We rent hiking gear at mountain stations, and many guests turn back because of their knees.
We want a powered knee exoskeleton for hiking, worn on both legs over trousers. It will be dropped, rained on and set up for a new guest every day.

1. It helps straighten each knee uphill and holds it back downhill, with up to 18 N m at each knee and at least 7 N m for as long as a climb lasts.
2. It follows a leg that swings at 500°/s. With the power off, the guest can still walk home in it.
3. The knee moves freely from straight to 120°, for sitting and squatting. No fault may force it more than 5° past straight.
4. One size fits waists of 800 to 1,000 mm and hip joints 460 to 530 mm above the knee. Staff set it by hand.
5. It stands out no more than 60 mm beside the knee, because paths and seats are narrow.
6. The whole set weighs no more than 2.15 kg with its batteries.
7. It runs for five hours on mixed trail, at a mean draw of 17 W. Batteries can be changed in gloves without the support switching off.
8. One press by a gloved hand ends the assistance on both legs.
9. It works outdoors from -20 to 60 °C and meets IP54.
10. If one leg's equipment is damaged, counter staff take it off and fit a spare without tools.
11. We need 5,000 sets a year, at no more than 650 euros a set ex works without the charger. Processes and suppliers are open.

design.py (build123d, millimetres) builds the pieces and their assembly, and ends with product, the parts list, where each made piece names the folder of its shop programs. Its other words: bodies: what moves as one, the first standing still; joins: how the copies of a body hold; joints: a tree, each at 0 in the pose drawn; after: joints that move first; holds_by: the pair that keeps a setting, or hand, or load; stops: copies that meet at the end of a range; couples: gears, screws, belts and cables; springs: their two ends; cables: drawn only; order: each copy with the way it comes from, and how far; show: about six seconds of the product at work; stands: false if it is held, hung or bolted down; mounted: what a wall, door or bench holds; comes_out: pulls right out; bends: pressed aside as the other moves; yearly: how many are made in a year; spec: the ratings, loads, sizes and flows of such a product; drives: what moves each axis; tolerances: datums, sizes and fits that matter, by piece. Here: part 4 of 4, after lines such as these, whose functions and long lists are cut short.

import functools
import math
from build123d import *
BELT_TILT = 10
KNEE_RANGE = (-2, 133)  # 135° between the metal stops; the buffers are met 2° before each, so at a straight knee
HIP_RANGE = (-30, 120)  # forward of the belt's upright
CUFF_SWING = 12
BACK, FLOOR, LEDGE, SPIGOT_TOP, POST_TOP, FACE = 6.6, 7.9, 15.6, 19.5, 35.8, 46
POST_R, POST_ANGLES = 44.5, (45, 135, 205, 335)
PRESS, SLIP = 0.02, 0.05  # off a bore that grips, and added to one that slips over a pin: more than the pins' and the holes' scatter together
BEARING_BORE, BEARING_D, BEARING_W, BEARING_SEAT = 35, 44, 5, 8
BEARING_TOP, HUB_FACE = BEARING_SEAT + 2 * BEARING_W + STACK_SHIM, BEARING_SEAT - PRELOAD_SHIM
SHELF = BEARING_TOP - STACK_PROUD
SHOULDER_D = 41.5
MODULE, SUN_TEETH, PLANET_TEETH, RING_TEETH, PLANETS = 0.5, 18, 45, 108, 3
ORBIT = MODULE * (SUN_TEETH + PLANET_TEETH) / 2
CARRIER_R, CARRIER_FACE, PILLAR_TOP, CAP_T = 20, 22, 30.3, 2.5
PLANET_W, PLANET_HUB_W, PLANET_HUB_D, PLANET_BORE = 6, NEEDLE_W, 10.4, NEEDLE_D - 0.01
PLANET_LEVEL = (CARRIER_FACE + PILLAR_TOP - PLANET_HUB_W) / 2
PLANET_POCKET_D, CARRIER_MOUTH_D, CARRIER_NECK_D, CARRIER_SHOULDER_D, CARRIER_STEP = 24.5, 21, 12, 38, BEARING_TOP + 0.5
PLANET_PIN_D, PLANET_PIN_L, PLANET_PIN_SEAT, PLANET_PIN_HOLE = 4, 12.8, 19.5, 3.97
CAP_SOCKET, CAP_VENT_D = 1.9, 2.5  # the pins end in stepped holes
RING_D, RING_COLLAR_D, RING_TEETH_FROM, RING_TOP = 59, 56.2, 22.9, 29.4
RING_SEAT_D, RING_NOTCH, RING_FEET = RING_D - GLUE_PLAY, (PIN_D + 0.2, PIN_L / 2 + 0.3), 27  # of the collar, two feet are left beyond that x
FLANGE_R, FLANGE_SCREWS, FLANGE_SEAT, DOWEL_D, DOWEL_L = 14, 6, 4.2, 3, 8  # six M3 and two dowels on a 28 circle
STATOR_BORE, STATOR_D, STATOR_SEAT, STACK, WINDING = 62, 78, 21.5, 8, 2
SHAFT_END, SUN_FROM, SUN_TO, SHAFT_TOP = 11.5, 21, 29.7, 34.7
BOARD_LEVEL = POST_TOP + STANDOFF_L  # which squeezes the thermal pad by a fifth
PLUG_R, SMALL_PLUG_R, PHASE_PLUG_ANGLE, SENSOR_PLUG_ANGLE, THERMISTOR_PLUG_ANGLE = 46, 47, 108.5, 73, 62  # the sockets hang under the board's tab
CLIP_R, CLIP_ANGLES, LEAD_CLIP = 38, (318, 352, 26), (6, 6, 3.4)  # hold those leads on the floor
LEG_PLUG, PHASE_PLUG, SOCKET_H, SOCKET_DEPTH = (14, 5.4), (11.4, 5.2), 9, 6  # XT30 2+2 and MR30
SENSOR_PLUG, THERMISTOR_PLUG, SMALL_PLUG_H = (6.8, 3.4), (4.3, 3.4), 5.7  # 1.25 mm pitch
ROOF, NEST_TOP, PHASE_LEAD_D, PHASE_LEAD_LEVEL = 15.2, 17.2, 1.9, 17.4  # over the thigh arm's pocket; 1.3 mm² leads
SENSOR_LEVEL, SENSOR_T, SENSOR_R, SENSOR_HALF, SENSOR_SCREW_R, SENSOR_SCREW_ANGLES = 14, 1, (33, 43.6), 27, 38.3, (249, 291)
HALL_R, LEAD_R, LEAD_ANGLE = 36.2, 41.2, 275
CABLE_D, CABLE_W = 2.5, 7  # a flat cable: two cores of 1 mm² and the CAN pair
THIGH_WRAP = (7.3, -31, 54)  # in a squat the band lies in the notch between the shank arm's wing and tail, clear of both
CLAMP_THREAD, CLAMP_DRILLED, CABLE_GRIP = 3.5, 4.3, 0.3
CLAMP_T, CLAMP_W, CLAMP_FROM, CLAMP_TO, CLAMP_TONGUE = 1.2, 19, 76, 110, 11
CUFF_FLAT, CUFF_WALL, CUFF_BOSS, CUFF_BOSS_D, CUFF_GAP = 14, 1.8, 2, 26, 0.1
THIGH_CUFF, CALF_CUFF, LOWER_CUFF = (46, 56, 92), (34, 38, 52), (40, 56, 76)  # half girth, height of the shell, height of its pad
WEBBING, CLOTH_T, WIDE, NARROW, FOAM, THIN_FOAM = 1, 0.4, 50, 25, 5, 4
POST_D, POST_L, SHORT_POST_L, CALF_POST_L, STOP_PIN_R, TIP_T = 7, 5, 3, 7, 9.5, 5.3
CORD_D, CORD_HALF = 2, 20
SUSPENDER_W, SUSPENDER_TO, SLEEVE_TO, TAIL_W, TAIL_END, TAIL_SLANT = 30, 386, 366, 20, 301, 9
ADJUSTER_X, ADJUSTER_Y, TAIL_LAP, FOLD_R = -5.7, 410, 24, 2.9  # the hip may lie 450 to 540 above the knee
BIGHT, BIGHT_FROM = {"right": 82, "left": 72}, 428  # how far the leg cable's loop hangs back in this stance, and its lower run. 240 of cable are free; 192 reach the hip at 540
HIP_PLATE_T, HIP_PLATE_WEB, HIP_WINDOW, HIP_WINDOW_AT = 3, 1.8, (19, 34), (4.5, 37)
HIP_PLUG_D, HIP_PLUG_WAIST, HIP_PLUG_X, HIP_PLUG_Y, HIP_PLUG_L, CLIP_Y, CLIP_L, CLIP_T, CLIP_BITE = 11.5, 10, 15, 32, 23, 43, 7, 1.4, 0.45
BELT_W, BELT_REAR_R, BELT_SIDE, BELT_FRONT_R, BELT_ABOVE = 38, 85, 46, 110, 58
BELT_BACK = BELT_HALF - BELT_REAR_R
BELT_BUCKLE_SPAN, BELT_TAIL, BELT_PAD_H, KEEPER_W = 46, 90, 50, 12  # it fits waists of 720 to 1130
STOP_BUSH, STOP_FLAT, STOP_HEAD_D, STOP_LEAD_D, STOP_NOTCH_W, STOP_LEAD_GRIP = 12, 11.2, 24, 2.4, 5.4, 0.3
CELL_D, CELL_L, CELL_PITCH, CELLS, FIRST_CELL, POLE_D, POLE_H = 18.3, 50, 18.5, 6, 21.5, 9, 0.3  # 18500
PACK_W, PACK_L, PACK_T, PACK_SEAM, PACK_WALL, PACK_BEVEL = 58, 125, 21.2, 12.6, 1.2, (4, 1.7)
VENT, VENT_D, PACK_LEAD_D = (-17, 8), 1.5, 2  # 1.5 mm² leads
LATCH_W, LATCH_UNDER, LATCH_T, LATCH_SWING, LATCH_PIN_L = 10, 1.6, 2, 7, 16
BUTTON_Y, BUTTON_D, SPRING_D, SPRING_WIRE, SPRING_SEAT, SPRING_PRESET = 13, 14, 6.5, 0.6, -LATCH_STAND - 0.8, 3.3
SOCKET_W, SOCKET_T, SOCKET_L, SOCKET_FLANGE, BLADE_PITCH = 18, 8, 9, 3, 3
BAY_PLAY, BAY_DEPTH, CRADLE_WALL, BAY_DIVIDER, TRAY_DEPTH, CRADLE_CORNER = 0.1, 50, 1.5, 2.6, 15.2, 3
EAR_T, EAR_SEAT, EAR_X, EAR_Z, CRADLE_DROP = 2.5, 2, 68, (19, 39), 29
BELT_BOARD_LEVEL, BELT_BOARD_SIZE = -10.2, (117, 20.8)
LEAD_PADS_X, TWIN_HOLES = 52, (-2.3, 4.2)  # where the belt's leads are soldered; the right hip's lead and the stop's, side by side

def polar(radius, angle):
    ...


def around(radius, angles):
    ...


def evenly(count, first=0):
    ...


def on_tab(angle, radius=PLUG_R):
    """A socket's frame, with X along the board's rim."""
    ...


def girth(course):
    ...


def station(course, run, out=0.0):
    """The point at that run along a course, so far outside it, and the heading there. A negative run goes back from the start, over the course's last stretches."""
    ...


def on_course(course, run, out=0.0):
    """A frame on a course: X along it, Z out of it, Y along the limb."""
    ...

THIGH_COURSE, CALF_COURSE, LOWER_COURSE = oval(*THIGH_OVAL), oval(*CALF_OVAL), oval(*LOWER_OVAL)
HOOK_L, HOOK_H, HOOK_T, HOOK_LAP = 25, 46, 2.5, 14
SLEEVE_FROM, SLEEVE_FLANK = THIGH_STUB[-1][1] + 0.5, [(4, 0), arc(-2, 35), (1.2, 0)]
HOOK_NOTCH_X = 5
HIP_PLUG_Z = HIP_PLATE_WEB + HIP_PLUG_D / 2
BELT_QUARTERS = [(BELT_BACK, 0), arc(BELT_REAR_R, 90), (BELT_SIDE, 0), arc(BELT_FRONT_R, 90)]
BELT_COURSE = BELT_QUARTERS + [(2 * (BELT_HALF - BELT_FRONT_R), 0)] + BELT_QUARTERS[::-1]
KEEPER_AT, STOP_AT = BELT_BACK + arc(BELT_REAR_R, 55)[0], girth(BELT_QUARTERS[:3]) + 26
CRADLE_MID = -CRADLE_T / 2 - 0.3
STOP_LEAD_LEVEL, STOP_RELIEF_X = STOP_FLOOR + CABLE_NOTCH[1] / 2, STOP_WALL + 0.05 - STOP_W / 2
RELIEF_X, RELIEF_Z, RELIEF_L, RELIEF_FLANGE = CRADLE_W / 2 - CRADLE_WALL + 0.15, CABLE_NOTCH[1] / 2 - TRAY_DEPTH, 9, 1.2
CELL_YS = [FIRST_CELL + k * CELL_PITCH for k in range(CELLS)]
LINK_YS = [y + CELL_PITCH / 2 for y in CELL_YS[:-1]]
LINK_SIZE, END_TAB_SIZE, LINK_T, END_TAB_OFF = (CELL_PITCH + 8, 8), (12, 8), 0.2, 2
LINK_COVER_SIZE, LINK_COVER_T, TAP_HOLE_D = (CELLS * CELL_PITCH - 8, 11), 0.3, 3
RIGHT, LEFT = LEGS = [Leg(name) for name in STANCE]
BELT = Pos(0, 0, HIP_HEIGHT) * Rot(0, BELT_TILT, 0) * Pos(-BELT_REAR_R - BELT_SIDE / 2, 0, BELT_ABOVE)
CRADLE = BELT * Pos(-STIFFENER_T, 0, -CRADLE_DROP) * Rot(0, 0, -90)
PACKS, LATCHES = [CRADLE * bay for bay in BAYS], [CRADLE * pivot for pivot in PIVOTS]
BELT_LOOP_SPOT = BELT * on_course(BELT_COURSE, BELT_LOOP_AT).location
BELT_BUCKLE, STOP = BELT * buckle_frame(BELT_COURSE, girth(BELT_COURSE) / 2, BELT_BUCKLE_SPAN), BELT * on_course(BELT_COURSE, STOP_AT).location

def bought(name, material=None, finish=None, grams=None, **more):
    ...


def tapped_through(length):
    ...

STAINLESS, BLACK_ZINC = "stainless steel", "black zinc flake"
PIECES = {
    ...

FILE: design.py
    **{name: bought("flanged binding post M4, 7x5", "stainless steel 304", STAINLESS, 2, threads=tapped_through(POST_L)) for name in ("Swivel post", "Hanger post")},
    "Calf post": bought("flanged binding post M4, 7x7", "stainless steel 304", STAINLESS, 2.4, threads=tapped_through(CALF_POST_L)),
    "Belt post": bought("flanged binding post M4, 7x3", "stainless steel 304", STAINLESS, 1.6, threads=tapped_through(SHORT_POST_L)),
    # Every screw that goes into metal has a locking patch, which also seals the thigh arm's four threads through the housing's floor.
    **{name: bought("ISO7045 M2x5", finish=STAINLESS) for name in ("Retainer screw", "Plate screw", "Sensor screw", "Clamp screw")},
    "Board screw": bought("ISO7045 M2x4", finish=STAINLESS),
    "Cover screw": bought("TAPPING 2.2x13", finish=STAINLESS),
    "Lid screw": bought("TAPPING 2.2x16", finish=STAINLESS),
    **{name: bought("ISO7380 M4x6", finish=BLACK_ZINC) for name in ("Shaft screw", "Cradle screw")},
    "Ring pin": bought("ISO2338 2x6", finish=STAINLESS),
    **{name: bought("ISO2338 3x8", finish=STAINLESS) for name in ("Flange dowel", "Swivel pin")},
    "Thigh arm screw": bought("ISO7380 M4x10", finish=BLACK_ZINC),
    "Shank arm screw": bought("ISO4762 M3x8", finish=BLACK_ZINC),
    "Cap screw": bought("ISO10642 M3x8"),
    "Swivel screw": bought("ISO10642 M4x10", finish=BLACK_ZINC),
    "Hanger screw": bought("ISO10642 M4x8", finish=BLACK_ZINC),
    "Latch pin": bought("grooved pin ISO 8745 2x16", "stainless steel 304", STAINLESS, 0.4),
    "Shaft washer": bought("ISO7089 M4"),
}

X, Y, Z, DOWN = (1, 0, 0), (0, 1, 0), (0, 0, 1), (0, 0, -1)
RATED_TORQUE, PEAK_TORQUE, KNEE_SPEED = 8, 18, 570  # the motor's 1.3 and 2.8 N m through 7:1
CUFFS = ("thigh cuff", "calf cuff", "lower cuff")


def at(frame, point=(0, 0, 0)):
    return [round(v, 3) for v in (frame * Pos(*point)).position]


def way(frame, vector, sign=1):
    return [round(sign * v, 5) for v in ((frame * Pos(*vector)).position - frame.position).normalized()]


def put(copies, direction=None, travel=0, **more):
    return {"put": [copies] if isinstance(copies, str) else copies, **({"from": direction, "travel": travel} if direction else {}), **more}


def group(name, *steps):
    return {"group": name, "steps": list(steps)}


def numbered(piece, count):
    return [f"{piece}-{k + 1}" for k in range(count)]


def leg_bodies(leg):
    own, name = leg.own, leg.name
    each = lambda *pieces, count=1: [copy for piece in pieces for copy in own(piece, count)]
    hooks = own("Strap hook", 2)
    return {
        f"{name} thigh": [f"{name.title()} thigh arm-1", *each("Hanger", "Suspender", "Suspender adjuster", "Suspender sleeve", "Suspender tail", "Suspender clamp", "Housing", "Pod cover", "Light guide", "Cover seal", "Grommet", "Stack shim",
                                                              "Bearing retainer", "Ring gear", "Stator", "Board plate", "Thermal pad", "Resistor pad", "Drive board", "Leg socket", "Leg plug", "Phase socket", "Phase plug", "Sensor plug", "Thermistor plug", "Sensor board"),
                          *each("Stop buffer", "Output bearing outer ring", "Ring pin", "Sensor screw", count=2), *own("Lead clip", len(CLIP_ANGLES)),
                          *each("Clamp screw", "Thigh arm screw", "Cover screw", "Cover washer", "Retainer screw", "Plate screw", "Board standoff", "Board screw", count=4),
                          own("Swivel post", 2)[0], *(own(piece, 3)[0] for piece in ("Swivel screw", "Swivel pin"))],
        f"{name} shank": [f"{name.title()} shank arm-1", *each("Planet carrier", "Carrier cap", "Rotor spacer", "Bearing bush", "Preload shim", "Lip ring", "Knee encoder magnet", "Knee cushion"), *each("Output bearing inner ring", "Rotor bearing outer ring", "Flange dowel", count=2),
                          *each("Cap screw", "Planet pin", count=PLANETS), *own("Shank arm screw", FLANGE_SCREWS),
                          *own("Calf post"), own("Swivel post", 2)[1], *(copy for piece in ("Swivel screw", "Swivel pin") for copy in own(piece, 3)[1:])],
        f"{name} rotor": [*each("Sun shaft", "Rotor web", "Rotor magnet ring", "Encoder magnet", "Wave spring", "Shaft washer", "Shaft screw"), *own("Rotor bearing inner ring", 2)],
        **{f"{name} planet {k + 1}": [leg.one(piece, k, PLANETS) for piece in ("Planet gear", "Needle bearing")] for k in range(PLANETS)},
        f"{name} thigh cuff": [*each("Thigh cuff", "Thigh pad", "Thigh strap", "Thigh tab strap"), hooks[0]],
        f"{name} calf cuff": each("Calf cuff", "Calf pad", "Calf strap", "Strap plate", "Shin cover", "Shin pad", "Pull loop", "Calf buckle socket", "Calf buckle plug"),
        f"{name} lower cuff": [*each("Lower cuff", "Lower pad", "Lower strap", "Lower tab strap"), hooks[1]],
    }


def leg_joins(leg):
    one, own = leg.one, leg.own
    thigh_arm, shank_arm = (f"{leg.name.title()} {limb} arm-1" for limb in ("thigh", "shank"))
    pairs = {
        "glue": [("Stator", "Housing"), ("Ring gear", "Housing"), ("Phase plug", "Housing"), ("Rotor magnet ring", "Rotor web"), ("Encoder magnet", "Rotor web"), ("Light guide", "Pod cover"),
                 ("Thermal pad", "Board plate"), ("Resistor pad", "Board plate"), ("Calf pad", "Calf strap")],
        "press": [("Rotor web", "Sun shaft"), ("Grommet", "Housing")],
        "solder": [(socket, "Drive board") for socket in ("Leg socket", "Phase socket", "Sensor plug", "Thermistor plug")],
        "clamp": [("Suspender adjuster", "Suspender tail"), ("Calf buckle socket", "Calf strap"), ("Calf buckle plug", "Calf strap")],
        "sew": [("Suspender sleeve", "Suspender"), ("Suspender tail", "Suspender"), ("Thigh strap", "Thigh cuff"), ("Thigh pad", "Thigh strap"), ("Thigh tab strap", "Thigh strap"), ("Calf strap", "Calf cuff"),
                ("Shin cover", "Calf strap"), ("Shin pad", "Shin cover"), ("Pull loop", "Calf strap"),
                ("Lower strap", "Lower cuff"), ("Lower pad", "Lower strap"), ("Lower tab strap", "Lower strap")],
    }
    return [*([one(a), one(b), how] for how, listed in pairs.items() for a, b in listed),
            *([hook, one(strap), "sew"] for hook, strap in zip(own("Strap hook", 2), ("Thigh tab strap", "Lower tab strap"))),
            *([copy, one(seat), "press"] for piece, count, seat in (("Ring pin", 2, "Housing"), ("Planet pin", PLANETS, "Planet carrier"), ("Flange dowel", 2, "Planet carrier"), ("Board standoff", 4, "Board plate"), ("Rotor bearing outer ring", 2, "Planet carrier")) for copy in own(piece, count)),
            *([pin, arm, "press"] for pin, arm in zip(own("Swivel pin", 3), (thigh_arm, shank_arm, shank_arm))),
            *([needles, planet, "press"] for needles, planet in zip(own("Needle bearing", PLANETS), own("Planet gear", PLANETS))),
            *([copy, one("Housing"), "glue"] for copy in own("Stop buffer", 2) + own("Lead clip", len(CLIP_ANGLES))), [one("Hip socket"), f"{leg.name.title()} hip plate-1", "snap"],
            [one("Knee encoder magnet"), shank_arm, "glue"], [one("Lip ring"), shank_arm, "press"],
            [one("Knee cushion"), shank_arm, "glue"]]


def leg_joints(leg):
    name, forward = leg.name, BELT_TILT - leg.swing
    hinge = lambda joint, on, moves, frame, axis, **more: {"name": f"{name} {joint}", "type": "hinge", "on": on, "moves": f"{name} {moves}", "at": frame, "axis": axis, **more}
    thigh, shank = f"{name} thigh", f"{name} shank"
    return [hinge("hip", "belt", "thigh", at(leg.hanger), [0, -1, 0], range=[end - forward for end in HIP_RANGE], holds_by="load"),
            hinge("knee", thigh, "shank", at(leg.pod, (0, 0, BEARING_SEAT + BEARING_W)), Y, range=[end - leg.bend for end in KNEE_RANGE]),
            hinge("rotor", shank, "rotor", at(leg.pod, (0, 0, SHAFT_END + 5)), Y),
            *(hinge(f"planet {k + 1}", shank, f"planet {k + 1}", at(pin, (0, 0, PLANET_LEVEL + PLANET_HUB_W / 2)), Y) for k, pin in enumerate(leg.pins)),
            *(hinge(cuff_name, on, cuff_name, at(seat, (2, 0, 0)), way(seat, X), range=[-CUFF_SWING - angle, CUFF_SWING - angle], holds_by="load") for cuff_name, on, seat, angle in zip(CUFFS, (thigh, shank, shank), leg.seats, leg.swivels))]


def leg_stops(leg):
    joints = {joint["name"]: joint for joint in leg_joints(leg)}
    meeting = {"hip": [leg.one("Hanger"), f"{leg.name.title()} hip plate-1"], "knee": [f"{leg.name.title()} shank arm-1", leg.one("Housing")],
               **{name: [pin, leg.one(name.capitalize())] for name, pin in zip(CUFFS, leg.own("Swivel pin", 3))}}
    return [{"joint": f"{leg.name} {name}", "at": end, "between": pair} for name, pair in meeting.items() for end in joints[f"{leg.name} {name}"]["range"]]


def leg_couples(leg):
    """Seen from the carrier, the ring turns the planets, and these turn the sun."""
    planets = leg.own("Planet gear", PLANETS)
    return [*({"follows": f"{leg.name} planet {k + 1}", "drive": f"{leg.name} knee", "ratio": -RING_TEETH / PLANET_TEETH, "between": [copy, leg.one("Ring gear")]} for k, copy in enumerate(planets)),
            {"follows": f"{leg.name} rotor", "drive": f"{leg.name} planet 1", "ratio": -PLANET_TEETH / SUN_TEETH, "between": [leg.one("Sun shaft"), planets[0]]}]


def leg_order(leg):
    own, one, name = leg.own, leg.one, leg.name
    out, inward = way(leg.pod, Z), way(leg.pod, Z, -1)
    bearing = lambda kind, k: [one(f"{kind} bearing {ring} ring", k, 2) for ring in ("outer", "inner")]
    pins, screws, hooks = own("Swivel pin", 3), own("Swivel screw", 3), own("Strap hook", 2)
    posts = [[one("Swivel post", 0, 2)], [one("Strap plate"), one("Calf post")], [one("Swivel post", 1, 2)]]
    cuffs = []
    for k, (place, seat) in enumerate(zip(("Thigh", "Calf", "Lower"), leg.seats)):
        cuffs += [put(pins[k], way(seat, X), 12), put(one(f"{place} cuff"), way(seat, X), 14), put(one(f"{place} strap"), in_place="threaded"), *(put(copy, way(seat, X), 12) for copy in posts[k]),
                  put(screws[k], way(seat, X, -1), 16), put(one(f"{place} pad"), way(seat, X), 22)]
    planets = [step for k, (planet, needles) in enumerate(zip(own("Planet gear", PLANETS), own("Needle bearing", PLANETS)), 1)
               for step in (group(f"{name} planet {k}", put(planet), put(needles, out, 10)), put(f"@{name} planet {k}", out, 14))]
    steps = [
        put(one("Housing")), put(own("Ring pin", 2), out, 25), put(bearing("Output", 0), out, 30), put(one("Stack shim"), out, 25), put(bearing("Output", 1), out, 25),
        put(one("Bearing retainer"), out, 20), put(own("Retainer screw", 4), out, 25), put(one("Ring gear"), out, 20),
        put(own("Lead clip", len(CLIP_ANGLES)), out, 30), put(one("Sensor board"), out, 25), put(own("Sensor screw", 2), out, 30), put(one("Stator"), out, 20), put(one("Phase plug"), out, 25),
        group(f"{name} carrier", put(one("Planet carrier")), put(bearing("Rotor", 1), inward, 16), put(one("Rotor spacer"), inward, 14), put(bearing("Rotor", 0), inward, 10),
              put(own("Planet pin", PLANETS), out, 16), *planets, put(one("Carrier cap"), out, 8), put(own("Cap screw", PLANETS), out, 12), put(own("Flange dowel", 2), inward, 8)),
        put(f"@{name} carrier", out, 35),
        # The rotor is pressed together on the bench. Its journal is in the upper bearing before the magnets reach the stator.
        group(f"{name} rotor", put(one("Sun shaft")), put(one("Rotor web"), out, 6), put(one("Rotor magnet ring"), inward, 24), put(one("Encoder magnet"), out, 5)), put(f"@{name} rotor", out, 26),
        put(one("Wave spring"), inward, 10), put(one("Shaft washer"), inward, 10), put(one("Shaft screw"), inward, 14), put(one("Bearing bush"), inward, 10),
        group(f"{name} plate", put(one("Board plate")), put(own("Board standoff", 4), inward, 6)), put(f"@{name} plate", out, 6), put(own("Plate screw", 4), out, 8), put([one("Thermal pad"), one("Resistor pad")], out, 5),
        # The board comes down on the phase plug. The two small plugs are then pushed in from below, outside the fence, before the cover goes on.
        group(f"{name} board", put(one("Drive board")), put([one("Leg socket"), one("Phase socket"), one("Sensor plug"), one("Thermistor plug")], inward, 5)), put(f"@{name} board", out, 16), put(own("Board screw", 4), out, 8),
        put(one("Cover seal"), out, 30), group(f"{name} cover", put(one("Pod cover")), put(one("Light guide"), inward, 30)), put(f"@{name} cover", out, 30), put(own("Cover washer", 4), inward, 12), put(own("Cover screw", 4), inward, 24),
        put(own("Stop buffer", 2), inward, 14), put(one("Grommet"), inward, 12), put(f"{name.title()} thigh arm-1", inward, 16), put(own("Thigh arm screw", 4), inward, 16), put(one("Leg plug"), inward, 32),
        put(one("Preload shim"), inward, 6),  # gauged here, from outside; it can be changed whenever the shank arm is off
        group(f"{name} shank arm", put(f"{name.title()} shank arm-1"), put(one("Lip ring"), out, 10), put(one("Knee encoder magnet"), out, 10)), put(f"@{name} shank arm", inward, 14),
        put(own("Shank arm screw", FLANGE_SCREWS), inward, 16), put(one("Knee cushion"), inward, 8),
        group(f"{name} suspender", put(one("Hanger")), put(one("Suspender tail"), in_place="threaded"), put(one("Suspender adjuster"), along=one("Suspender tail")), put(one("Suspender"), way(leg.pod, Y, -1), 30), put(one("Suspender sleeve"), way(leg.pod, Y, -1), 90)),
        put(f"@{name} suspender", inward, 10), put(one("Suspender clamp"), inward, 6), put(own("Clamp screw", 4), inward, 8),
        *cuffs,
        put(one("Thigh tab strap"), in_place="wound"), put(hooks[0], way(leg.hooks[0], Z), 6), put(one("Lower tab strap"), in_place="wound"), put(hooks[1], way(leg.hooks[1], Z), 6),
        put(one("Shin cover"), way(leg.calf_cuff, Z, leg.hand), 70), put(one("Shin pad"), way(leg.calf_cuff, Z, leg.hand), 105), put(one("Pull loop"), way(leg.calf_cuff, X), 8),
        put([one("Calf buckle socket"), one("Calf buckle plug")], along=one("Calf strap")),
    ]
    return [group(f"{name} leg", *steps), put(f"@{name} leg", out, 10), put(one("Hanger post"), out, 8), put(one("Hanger screw"), inward, 12), put(one("Hip plug"), way(leg.hip_plug, Z, -1), 7.5)]


PACK_PIECES = {"Battery case": 1, "Battery lid": 1, "Vent patch": 1, "Protection board": 1, "Blade socket": 1, "Cell": CELLS, "Pole insulator": CELLS, "Cell link": CELLS - 1, "End tab": 2, "Link cover": 2}


def pack_parts(k):
    return [numbered(piece, 2 * count)[k * count:(k + 1) * count] for piece, count in PACK_PIECES.items()]


def pack_joins(k):
    [case], [lid], [vent], [protection], [socket], cells, rings, links, tabs, covers = pack_parts(k)
    return [[lid, case, "weld"], [vent, lid, "glue"], [protection, socket, "solder"], [socket, case, "glue"], [socket, lid, "glue"], *([cell, case, "glue"] for cell in cells), *([ring, cell, "glue"] for ring, cell in zip(rings, cells)),
            *([link, cell, "weld"] for i, link in enumerate(links) for cell in cells[i:i + 2]), *([tab, cell, "weld"] for tab, cell in zip(tabs, (cells[0], cells[-1]))), *([covers[i % 2], link, "glue"] for i, link in enumerate(links))]


def pack_order(k):
    """The cells are welded into a block in a fixture, open on both sides to the electrodes, and only then cased."""
    [case], [lid], [vent], [protection], [socket], cells, rings, links, tabs, covers = pack_parts(k)
    out, right, left = way(PACKS[k], Z), way(PACKS[k], X), way(PACKS[k], X, -1)
    return [group(f"pack {k + 1}", put(case),
                  group(f"cells {k + 1}", *(put(cell, out, 22) for cell in cells), put(rings[::2], right, 4), put(rings[1::2], left, 4), put(links[::2], right, 4), put(links[1::2] + tabs, left, 4), put(covers[0], right, 4), put(covers[1], left, 4)), put(f"@cells {k + 1}", out, 22),
                  group(f"module {k + 1}", put(protection), put(socket, way(PACKS[k], Y, -1), 4)), put(f"@module {k + 1}", out, 22),
                  group(f"pack lid {k + 1}", put(lid), put(vent, way(PACKS[k], Z, -1), 12)), put(f"@pack lid {k + 1}", out, 16)),
            put(f"@pack {k + 1}", way(CRADLE, Z), BAY_DEPTH + 4),
            put(f"Latch spring-{k + 1}", out, 8), put(f"Pack latch-{k + 1}", out, 12), put(f"Latch pin-{k + 1}", way(CRADLE, X, 1 - 2 * k), LATCH_PIN_L + 2)]


def cable(d, finish, *runs):
    """runs: (body, frame, [(point, direction), ...]) in that frame."""
    return {"d": d, "finish": finish, "through": [[body, at(frame, point), way(frame, direction)] for body, frame, points in runs for point, direction in points]}


def on_belt(hand, run, level, out):
    """A point of a lead that runs forward along that side of the belt."""
    return "belt", BELT * on_course(BELT_COURSE, hand * run).location, [((0, level, out), (hand, 0, 0))]


def from_tray(hand, d, across, level):
    """A lead from its pads under the belt board, through its relief, and up to the keeper."""
    y, fall = CRADLE_MID + across, BELT_BOARD_LEVEL - d / 2 - RELIEF_Z
    return [("belt", CRADLE, [((hand * LEAD_PADS_X, y, RELIEF_Z + fall), (hand * (RELIEF_X - RELIEF_FLANGE - LEAD_PADS_X), 0, -2 * fall)), *(((hand * x, y, RELIEF_Z), (hand, 0, 0)) for x in (RELIEF_X - RELIEF_FLANGE, RELIEF_X + RELIEF_L + 1))]),
            ("belt", BELT * on_course(BELT_COURSE, hand * (BELT_BACK + 24)).location, [((0, level - CRADLE_DROP + 6, 6), (hand, 0.9, -0.15))]), *(on_belt(hand, KEEPER_AT + end * KEEPER_W / 2, level, d / 2 + 0.2) for end in (-1, 1))]


def small_lead(clips, across, level, angle):
    """Through its clips on the floor, up between a post and the wall, and behind the fence to its plug; the bow that it needs for plugging stays there."""
    point = lambda r, a, z, turn=90, rise=0: ((*polar(r + across, a), z), (*polar(1, a + turn), rise))
    post, top = POST_ANGLES[0], SPIGOT_TOP + level - FLOOR
    return [*(point(CLIP_R, a + end, level) for a in clips for end in (-3, 0)), point(44.4, post - 9, level + 3, 42, 0.6), point(48.5, post, ROOF + 2, 75, 0.7), point(50.4, post + 10, top, 80, 0.3),
            point(49.6, angle + 1, 26.5, 150, 2), ((*polar(SMALL_PLUG_R, angle), BOARD_LEVEL - SMALL_PLUG_H), Z)]


def leg_cables(leg):
    thigh, hand = f"{leg.name} thigh", leg.hand
    duct, down = THIGH_WRAP[0] + (CABLE_D - CABLE_GRIP) / 2, (0, -1, 0)
    across, reach, clear = TWIN_HOLES[0] if hand > 0 else 0, BIGHT[leg.name], THIGH_WRAP[0] + 2 * (FOLD_R + WEBBING) + CABLE_W / 2
    cables = [cable(CABLE_D, "black rubber", *from_tray(hand, CABLE_D, across, -across),
                    ("belt", leg.hip_plate, [((-hand * (HIP_PLUG_X + 10), HIP_PLUG_Y + HIP_PLUG_L + 10, HIP_PLUG_Z), (hand, 0, 0))]), ("belt", leg.hip_plug, [((0, 0, HIP_PLUG_L), DOWN)])),
              cable(CABLE_D, "black rubber", ("belt", leg.hip_plug, [((0, 0, -HIP_PLUG_L), DOWN)]),
                    # The flat cable leaves the sleeve straight and takes a quarter twist over the adjuster, so that its loop bends it only the easy way.
                    (thigh, leg.pod, [((-hand * (reach - 28), BIGHT_FROM + 50, clear - 4), (-hand, -0.3, 0)), ((-hand * reach, BIGHT_FROM + 22, clear - 2), down), *(((-hand * x, BIGHT_FROM, clear), (hand, 0, 0)) for x in (reach - 22, 18)),
                                      ((0, ADJUSTER_Y, clear), down), ((0, SUSPENDER_TO + 4, clear - 2), (0, -1, -0.25)), *(((0, y, duct), down) for y in (SLEEVE_TO, SLEEVE_FROM, CLAMP_FROM, PLUG_R + LEG_PLUG[1] / 2))]))]
    for x, colour in zip((-3.5, 0, 3.5), ("red", "yellow", "blue")):  # the three phases, over the thigh arm's pocket and under the rotor's rim
        cables.append(cable(PHASE_LEAD_D, f"{colour} plastic", (thigh, leg.pod * on_tab(PHASE_PLUG_ANGLE), [((x, -11, STATOR_SEAT - WINDING - PHASE_LEAD_D / 2), (0, 1, -0.28)), ((x, -PHASE_PLUG[1] / 2, PHASE_LEAD_LEVEL), Y)])))
    ring = lambda radius, angle, z: ((*polar(radius, angle), z), (*polar(1, angle + 90), 0))
    cables.append(cable(0.8, "white plastic", (thigh, leg.pod, [ring(36, -4, STATOR_SEAT - WINDING - 0.4), *small_lead(CLIP_ANGLES[-1:], 0.7, FLOOR + 1.3, THERMISTOR_PLUG_ANGLE)])))  # the winding's thermistor
    cables.append(cable(1.2, "grey plastic", (thigh, leg.pod, [((*polar(LEAD_R, LEAD_ANGLE), SENSOR_LEVEL + SENSOR_T), (*polar(1, LEAD_ANGLE + 90), 1)), ring(38, 295, 17.8),
                                                                 *small_lead(CLIP_ANGLES, -0.5, FLOOR + 1.5, SENSOR_PLUG_ANGLE)])))
    for name, frame, hook, course, size in zip(CUFFS[::2], leg.cuffs[::2], leg.hooks, (THIGH_COURSE, LOWER_COURSE), (THIGH_CUFF, LOWER_CUFF)):
        eye, heading = station(course, 5 - size[0], CUFF_WALL + CORD_D / 2)
        notches = [(hook * Pos(HOOK_NOTCH_X, y, HOOK_T / 2)).position for y in (-CORD_HALF, CORD_HALF)]
        for z in (-CORD_HALF, CORD_HALF):  # one loop of cord, of which the two runs between cuff and hook are drawn
            start = (frame * Pos(eye.X, eye.Y, z)).position
            end = min(notches, key=lambda notch: (notch - start).length)
            body = f"{leg.name} {name}"
            cables.append({"d": CORD_D, "finish": "#8d8a96 fabric", "through": [[body, list(start), way(frame, tuple(-heading))], [body, list(end), list((end - start).normalized())]]})
    return cables


def stop_lead():
    return cable(STOP_LEAD_D, "black rubber", *from_tray(1, STOP_LEAD_D, TWIN_HOLES[1], -TWIN_HOLES[1]), *(on_belt(1, girth(BELT_QUARTERS[:2]) + run, 0, HIP_PLATE_WEB + STOP_LEAD_D / 2 + 0.1) for run in (0, BELT_SIDE / 2)),
                 ("belt", STOP, [((x, 0, STOP_LEAD_LEVEL), X) for x in (STOP_RELIEF_X - RELIEF_L - 0.5, -SMALL_PLUG_H)]))


def pack_cables(k):
    """All end on the protection module at the pack's foot."""
    body, face, module, down = f"pack {k + 1}", CELL_L / 2 + LINK_T, SOCKET_L + 1, (0, -1, 0)
    taps = [((face + LINK_COVER_T + 0.35) * (-1) ** i, y, PACK_T / 2 + (0, 2.6, -2.6)[i // 2]) for i, y in enumerate(LINK_YS)]
    tab = END_TAB_OFF + (END_TAB_SIZE[0] - PACK_LEAD_D) / 2 - 0.3
    return [*(cable(0.6, "white plastic", (body, PACKS[k], [((x, y, PACK_T / 2), down), ((x, y - 9, z), down), ((x, module, z), down)])) for x, y, z in taps),  # the balancer's leads, outside the link covers
            *(cable(PACK_LEAD_D, f"{colour} plastic", (body, PACKS[k], [((-face - PACK_LEAD_D / 2 - 0.05, y, PACK_T / 2 + side * tab), down) for y in (start, module)]))
              for colour, start, side in (("black", CELL_YS[0], 1), ("red", CELL_YS[-1], -1)))]


def each_leg(listing):
    return [item for leg in LEGS for item in listing(leg)]


def pin_holes(places, level, d, zone, size="H7"):
    return [{"at": [x, y, level], "d": d, "size": size, "position": zone} for x, y in places]


PLANET_PINS, DOWELS = around(ORBIT, evenly(PLANETS)), around(FLANGE_R, (90, 270))

TOLERANCES = {
    "Planet carrier": {"general": "ISO 2768-fH", "datums": [[0, 16.5, HUB_FACE], [0, BEARING_BORE / 2, SHELF - 2]],
                       "features": [{"at": [0, (BEARING_BORE + CARRIER_SHOULDER_D) / 4, BEARING_TOP], "place": 0.02},
                                    *pin_holes(PLANET_PINS, CARRIER_FACE - 1, PLANET_PIN_HOLE, 0.015), *pin_holes(DOWELS, HUB_FACE + 2, DOWEL_D - PRESS, 0.015)]},
    "Housing": {"datums": [[0, (SHOULDER_D + BEARING_D) / 4, BEARING_SEAT]],
                "features": [{"at": [0, RING_D / 2, RING_TEETH_FROM], "size": "H6"}, {"at": [0, BEARING_D / 2, SHELF - 3], "size": "H6"}, {"at": [0, BEARING_D / 2 + 1, SHELF], "place": 0.02}]},
    "Planet gear": {"features": [{"at": [0, PLANET_BORE / 2, PLANET_HUB_W / 2], "size": "js6"}]},  # 8 N6
    "Ring gear": {"features": [{"at": [0, RING_SEAT_D / 2, RING_TOP - 3], "size": "js5"}]},
    "Carrier cap": {"general": "ISO 2768-mK", "datums": [[0, ORBIT, 0]], "features": pin_holes(PLANET_PINS, CAP_SOCKET / 2, PLANET_PIN_D + SLIP, 0.03, "H8")},
    **{f"{side} shank arm": {"general": "ISO 2768-mK", "datums": [[0, 18, HUB_FACE]], "features": pin_holes(DOWELS, HUB_FACE - 2, DOWEL_D + SLIP, 0.02)} for side in ("Right", "Left")},
}
REAR, BELT_UP = way(BELT, X, -1), way(BELT, Z)
product = {
    "name": "Powered knee exoskeleton for hiking",
    "yearly": 5000,
    "pieces": PIECES,
    "bodies": {"belt": ["Waist belt-1"], **leg_bodies(RIGHT), **leg_bodies(LEFT), **{f"pack {k + 1}": sum(pack_parts(k), []) for k in range(2)}, **{f"pack latch {k + 1}": [f"Pack latch-{k + 1}"] for k in range(2)}},
    "joins": [*each_leg(leg_joins), *pack_joins(0), *pack_joins(1), ["Lid gasket-1", "Cradle lid-1", "glue"],
              *([copy, "Waist belt-1", "sew"] for copy in ("Belt pad-1", "Belt stiffener-1", "Right hip plate-1", "Left hip plate-1", "Stop base-1", "Belt loop-1", *numbered("Cable keeper", 2))),
              *([copy, "Waist belt-1", "clamp"] for copy in ("Belt buckle socket-1", "Belt buckle plug-1")), ["Stop plug-1", "Stop button-1", "solder"], ["Stop housing-1", "Stop base-1", "weld"], ["Stop relief-1", "Stop housing-1", "press"],
              *([copy, "Cradle-1", "glue"] for copy in numbered("Plug gasket", 4)[2:]),
              *([copy, "Belt board-1", "solder"] for copy in numbered("Blade plug", 2)), *([copy, "Cradle-1", "press"] for copy in (*numbered("Latch pin", 2), "Strain relief-1", "Twin relief-1"))],
    "joints": [*each_leg(leg_joints),
               *({"name": f"pack {k + 1}", "type": "slide", "on": "belt", "moves": f"pack {k + 1}", "at": at(pack, (0, BAY_DEPTH / 2, PACK_T / 2)), "axis": BELT_UP, "range": [0, BAY_DEPTH + 4], "comes_out": True,
                  "after": {f"pack latch {k + 1}": LATCH_SWING}, "holds_by": "hand"} for k, pack in enumerate(PACKS)),  # its latch holds it in, and a hand draws it out
               *({"name": f"pack latch {k + 1}", "type": "hinge", "on": "belt", "moves": f"pack latch {k + 1}", "at": at(pivot), "axis": way(pivot, X, -1), "range": [0, LATCH_SWING]} for k, pivot in enumerate(LATCHES))],
    "stops": [*each_leg(leg_stops),
              *({"joint": f"pack latch {k}", "at": end, "between": [f"Pack latch-{k}", "Cradle-1"]} for k in (1, 2) for end in (0, LATCH_SWING)),
              *({"joint": f"pack {k}", "at": 0, "between": [f"Battery case-{k}", "Cradle-1"]} for k in (1, 2))],
    "couples": each_leg(leg_couples),
    "bends": [[copy, f"{leg.name.title()} shank arm-1"] for leg in LEGS for copy in leg.own("Stop buffer", 2)],
    "springs": [{"copy": f"Latch spring-{k + 1}", "from": ["belt", at(pivot, (0, BUTTON_Y, SPRING_SEAT))], "to": [f"pack latch {k + 1}", at(pivot, (0, BUTTON_Y, LATCH_UNDER))]} for k, pivot in enumerate(LATCHES)],
    "drives": [{"joint": f"{leg.name} knee", "by": [leg.one("Stator"), leg.one("Rotor magnet ring")], "rated": RATED_TORQUE, "peak": PEAK_TORQUE, "speed": KNEE_SPEED, "brake": False} for leg in LEGS],
    # Motor rail: 21.6 V (25.2 full) from two 6S packs of 2 Ah, 10 A peak each. A pack feeds the belt board through its 10 A protection module, its blade connector, a 10 A fuse, a current monitor and an ideal diode.
    #   The diode's transistor is driven on whenever its pack gives current (0.07 W at 3 A, 0.8 W at 10 A), so the two packs share the load as their voltages allow, and neither can feed the other through it.
    #   Braking current goes back by a charge switch of its own, which blocks both ways while open, is shut only on a pack that is neither full nor cold, and passes 2 A (1 C) at most.
    #   The controller keeps each pack to 10 A over the CAN bus. Both packs give both knees their peak torque; one alone gives one knee its peak, or both their rated torque.
    # Each leg: a switch and a 10 A fuse on the belt board, a flat lead (plus and minus of 1 mm², CAN pair) to the hip socket, and from the hip plug a second one to the leg plug in the pod.
    # Stop button: by its two-core lead it carries the belt board's logic supply (3.3 V, 0.5 A, for the radio, the monitors and the CAN transceiver). Pressed, it opens both legs' switches and leaves all off;
    #   released, the legs stay off until the controller has started and the wearer has asked for them.
    # Drive board: 12 V, 0.1 A for the gate drivers, and from it 3.3 V, 0.1 A for controller, rotor encoder, inertial sensor, lights and sensor board. From 26 V its chopper puts braking current into a 15 ohm resistor:
    #   a 60 V transistor, switched by a gate driver from the 12 V rail. The controller reads back the switch's voltage and has the leg switched off if it sticks; a thermal fuse beside the resistor opens at 140 °C.
    # Each motor: three phase leads of 1.3 mm² (18 A peak) to its board's bridge by the phase plug, and its thermistor by the thermistor plug. Sensor board: one four-core lead to the sensor plug. No brakes, no fans.
    "cables": [*each_leg(leg_cables), stop_lead(), *pack_cables(0), *pack_cables(1)],
    "order": [put("Waist belt-1"), put("Belt stiffener-1", REAR, 6), *(put(f"{leg.name.title()} hip plate-1", way(leg.hip, Z), 8) for leg in LEGS), put(["Belt buckle socket-1", "Belt buckle plug-1"], along="Waist belt-1"),
              group("cradle", put("Cradle-1"),
                    group("belt board", put("Belt board-1"), put(numbered("Blade plug", 2), BELT_UP, 5), put(numbered("Plug gasket", 2), BELT_UP, 12)),
                    put("@belt board", way(BELT, Z, -1), 26), put(["Strain relief-1", "Twin relief-1"], way(BELT, Z, -1), 8), put(numbered("Plug gasket", 4)[2:], BELT_UP, BAY_DEPTH + 2),
                    group("lid", put("Cradle lid-1"), put("Lid gasket-1", BELT_UP, 6)), put("@lid", way(BELT, Z, -1), 8), put(numbered("Lid washer", 4), way(BELT, Z, -1), 4), put(numbered("Lid screw", 4), way(BELT, Z, -1), 20)),
              put("@cradle", REAR, 8), put(numbered("Belt post", 4), way(BELT, X), 8), put(numbered("Cradle screw", 4), REAR, 10),
              group("stop", put("Stop housing-1"), group("stop switch", put("Stop button-1"), put("Stop plug-1", way(STOP, X, -1), 4)), put("@stop switch", way(STOP, Z), 16), put("Stop button nut-1", way(STOP, Z, -1), 16),
                    put("Stop relief-1", way(STOP, Z, -1), 8), put("Stop base-1", way(STOP, Z, -1), 4)), put("@stop", way(STOP, Z), 6), put("Belt loop-1", way(BELT_LOOP_SPOT, Z), 6),
              *(step for leg in LEGS for step in (put(leg.one("Hip socket"), way(leg.hip, Z), 14), put(leg.one("Cable keeper"), way(BELT * on_course(BELT_COURSE, leg.hand * KEEPER_AT).location, Z), 6))),
              *each_leg(leg_order), put("Belt pad-1", BELT_UP, 80), *pack_order(0), *pack_order(1)],
    "show": [{"move": {"right hip": 60, "right knee": 45, "left hip": -45, "left knee": -45}, "seconds": 1.2}, {"move": {"right hip": 62, "right knee": 26, "left hip": -62, "left knee": -26}, "seconds": 0.7},
             {"move": {"right hip": 15, "right knee": -22, "left hip": -2, "left knee": 20}, "seconds": 1.2}, {"move": {"right hip": 80, "right knee": 72, "left hip": 18, "left knee": 44}, "seconds": 1.2},
             {"move": {"right hip": 16, "right knee": -28, "left hip": -46, "left knee": -54}, "seconds": 1.1}, {"move": {"right hip": 0, "right knee": 0, "left hip": 0, "left knee": 0}, "seconds": 0.8}],
    "tolerances": TOLERANCES,
    "stands": False,
    "mounted": ["Waist belt-1"],  # the wearer carries it
    "spec": {"grams": 2150, "volts": 21.6, "watts": 17, "run_hours": 5, "ip": 54, "use": "outdoor", "celsius": [-20, 60],
             "loads": [{"joint": f"{leg.name} knee", "newton_metres": PEAK_TORQUE} for leg in LEGS]},
}
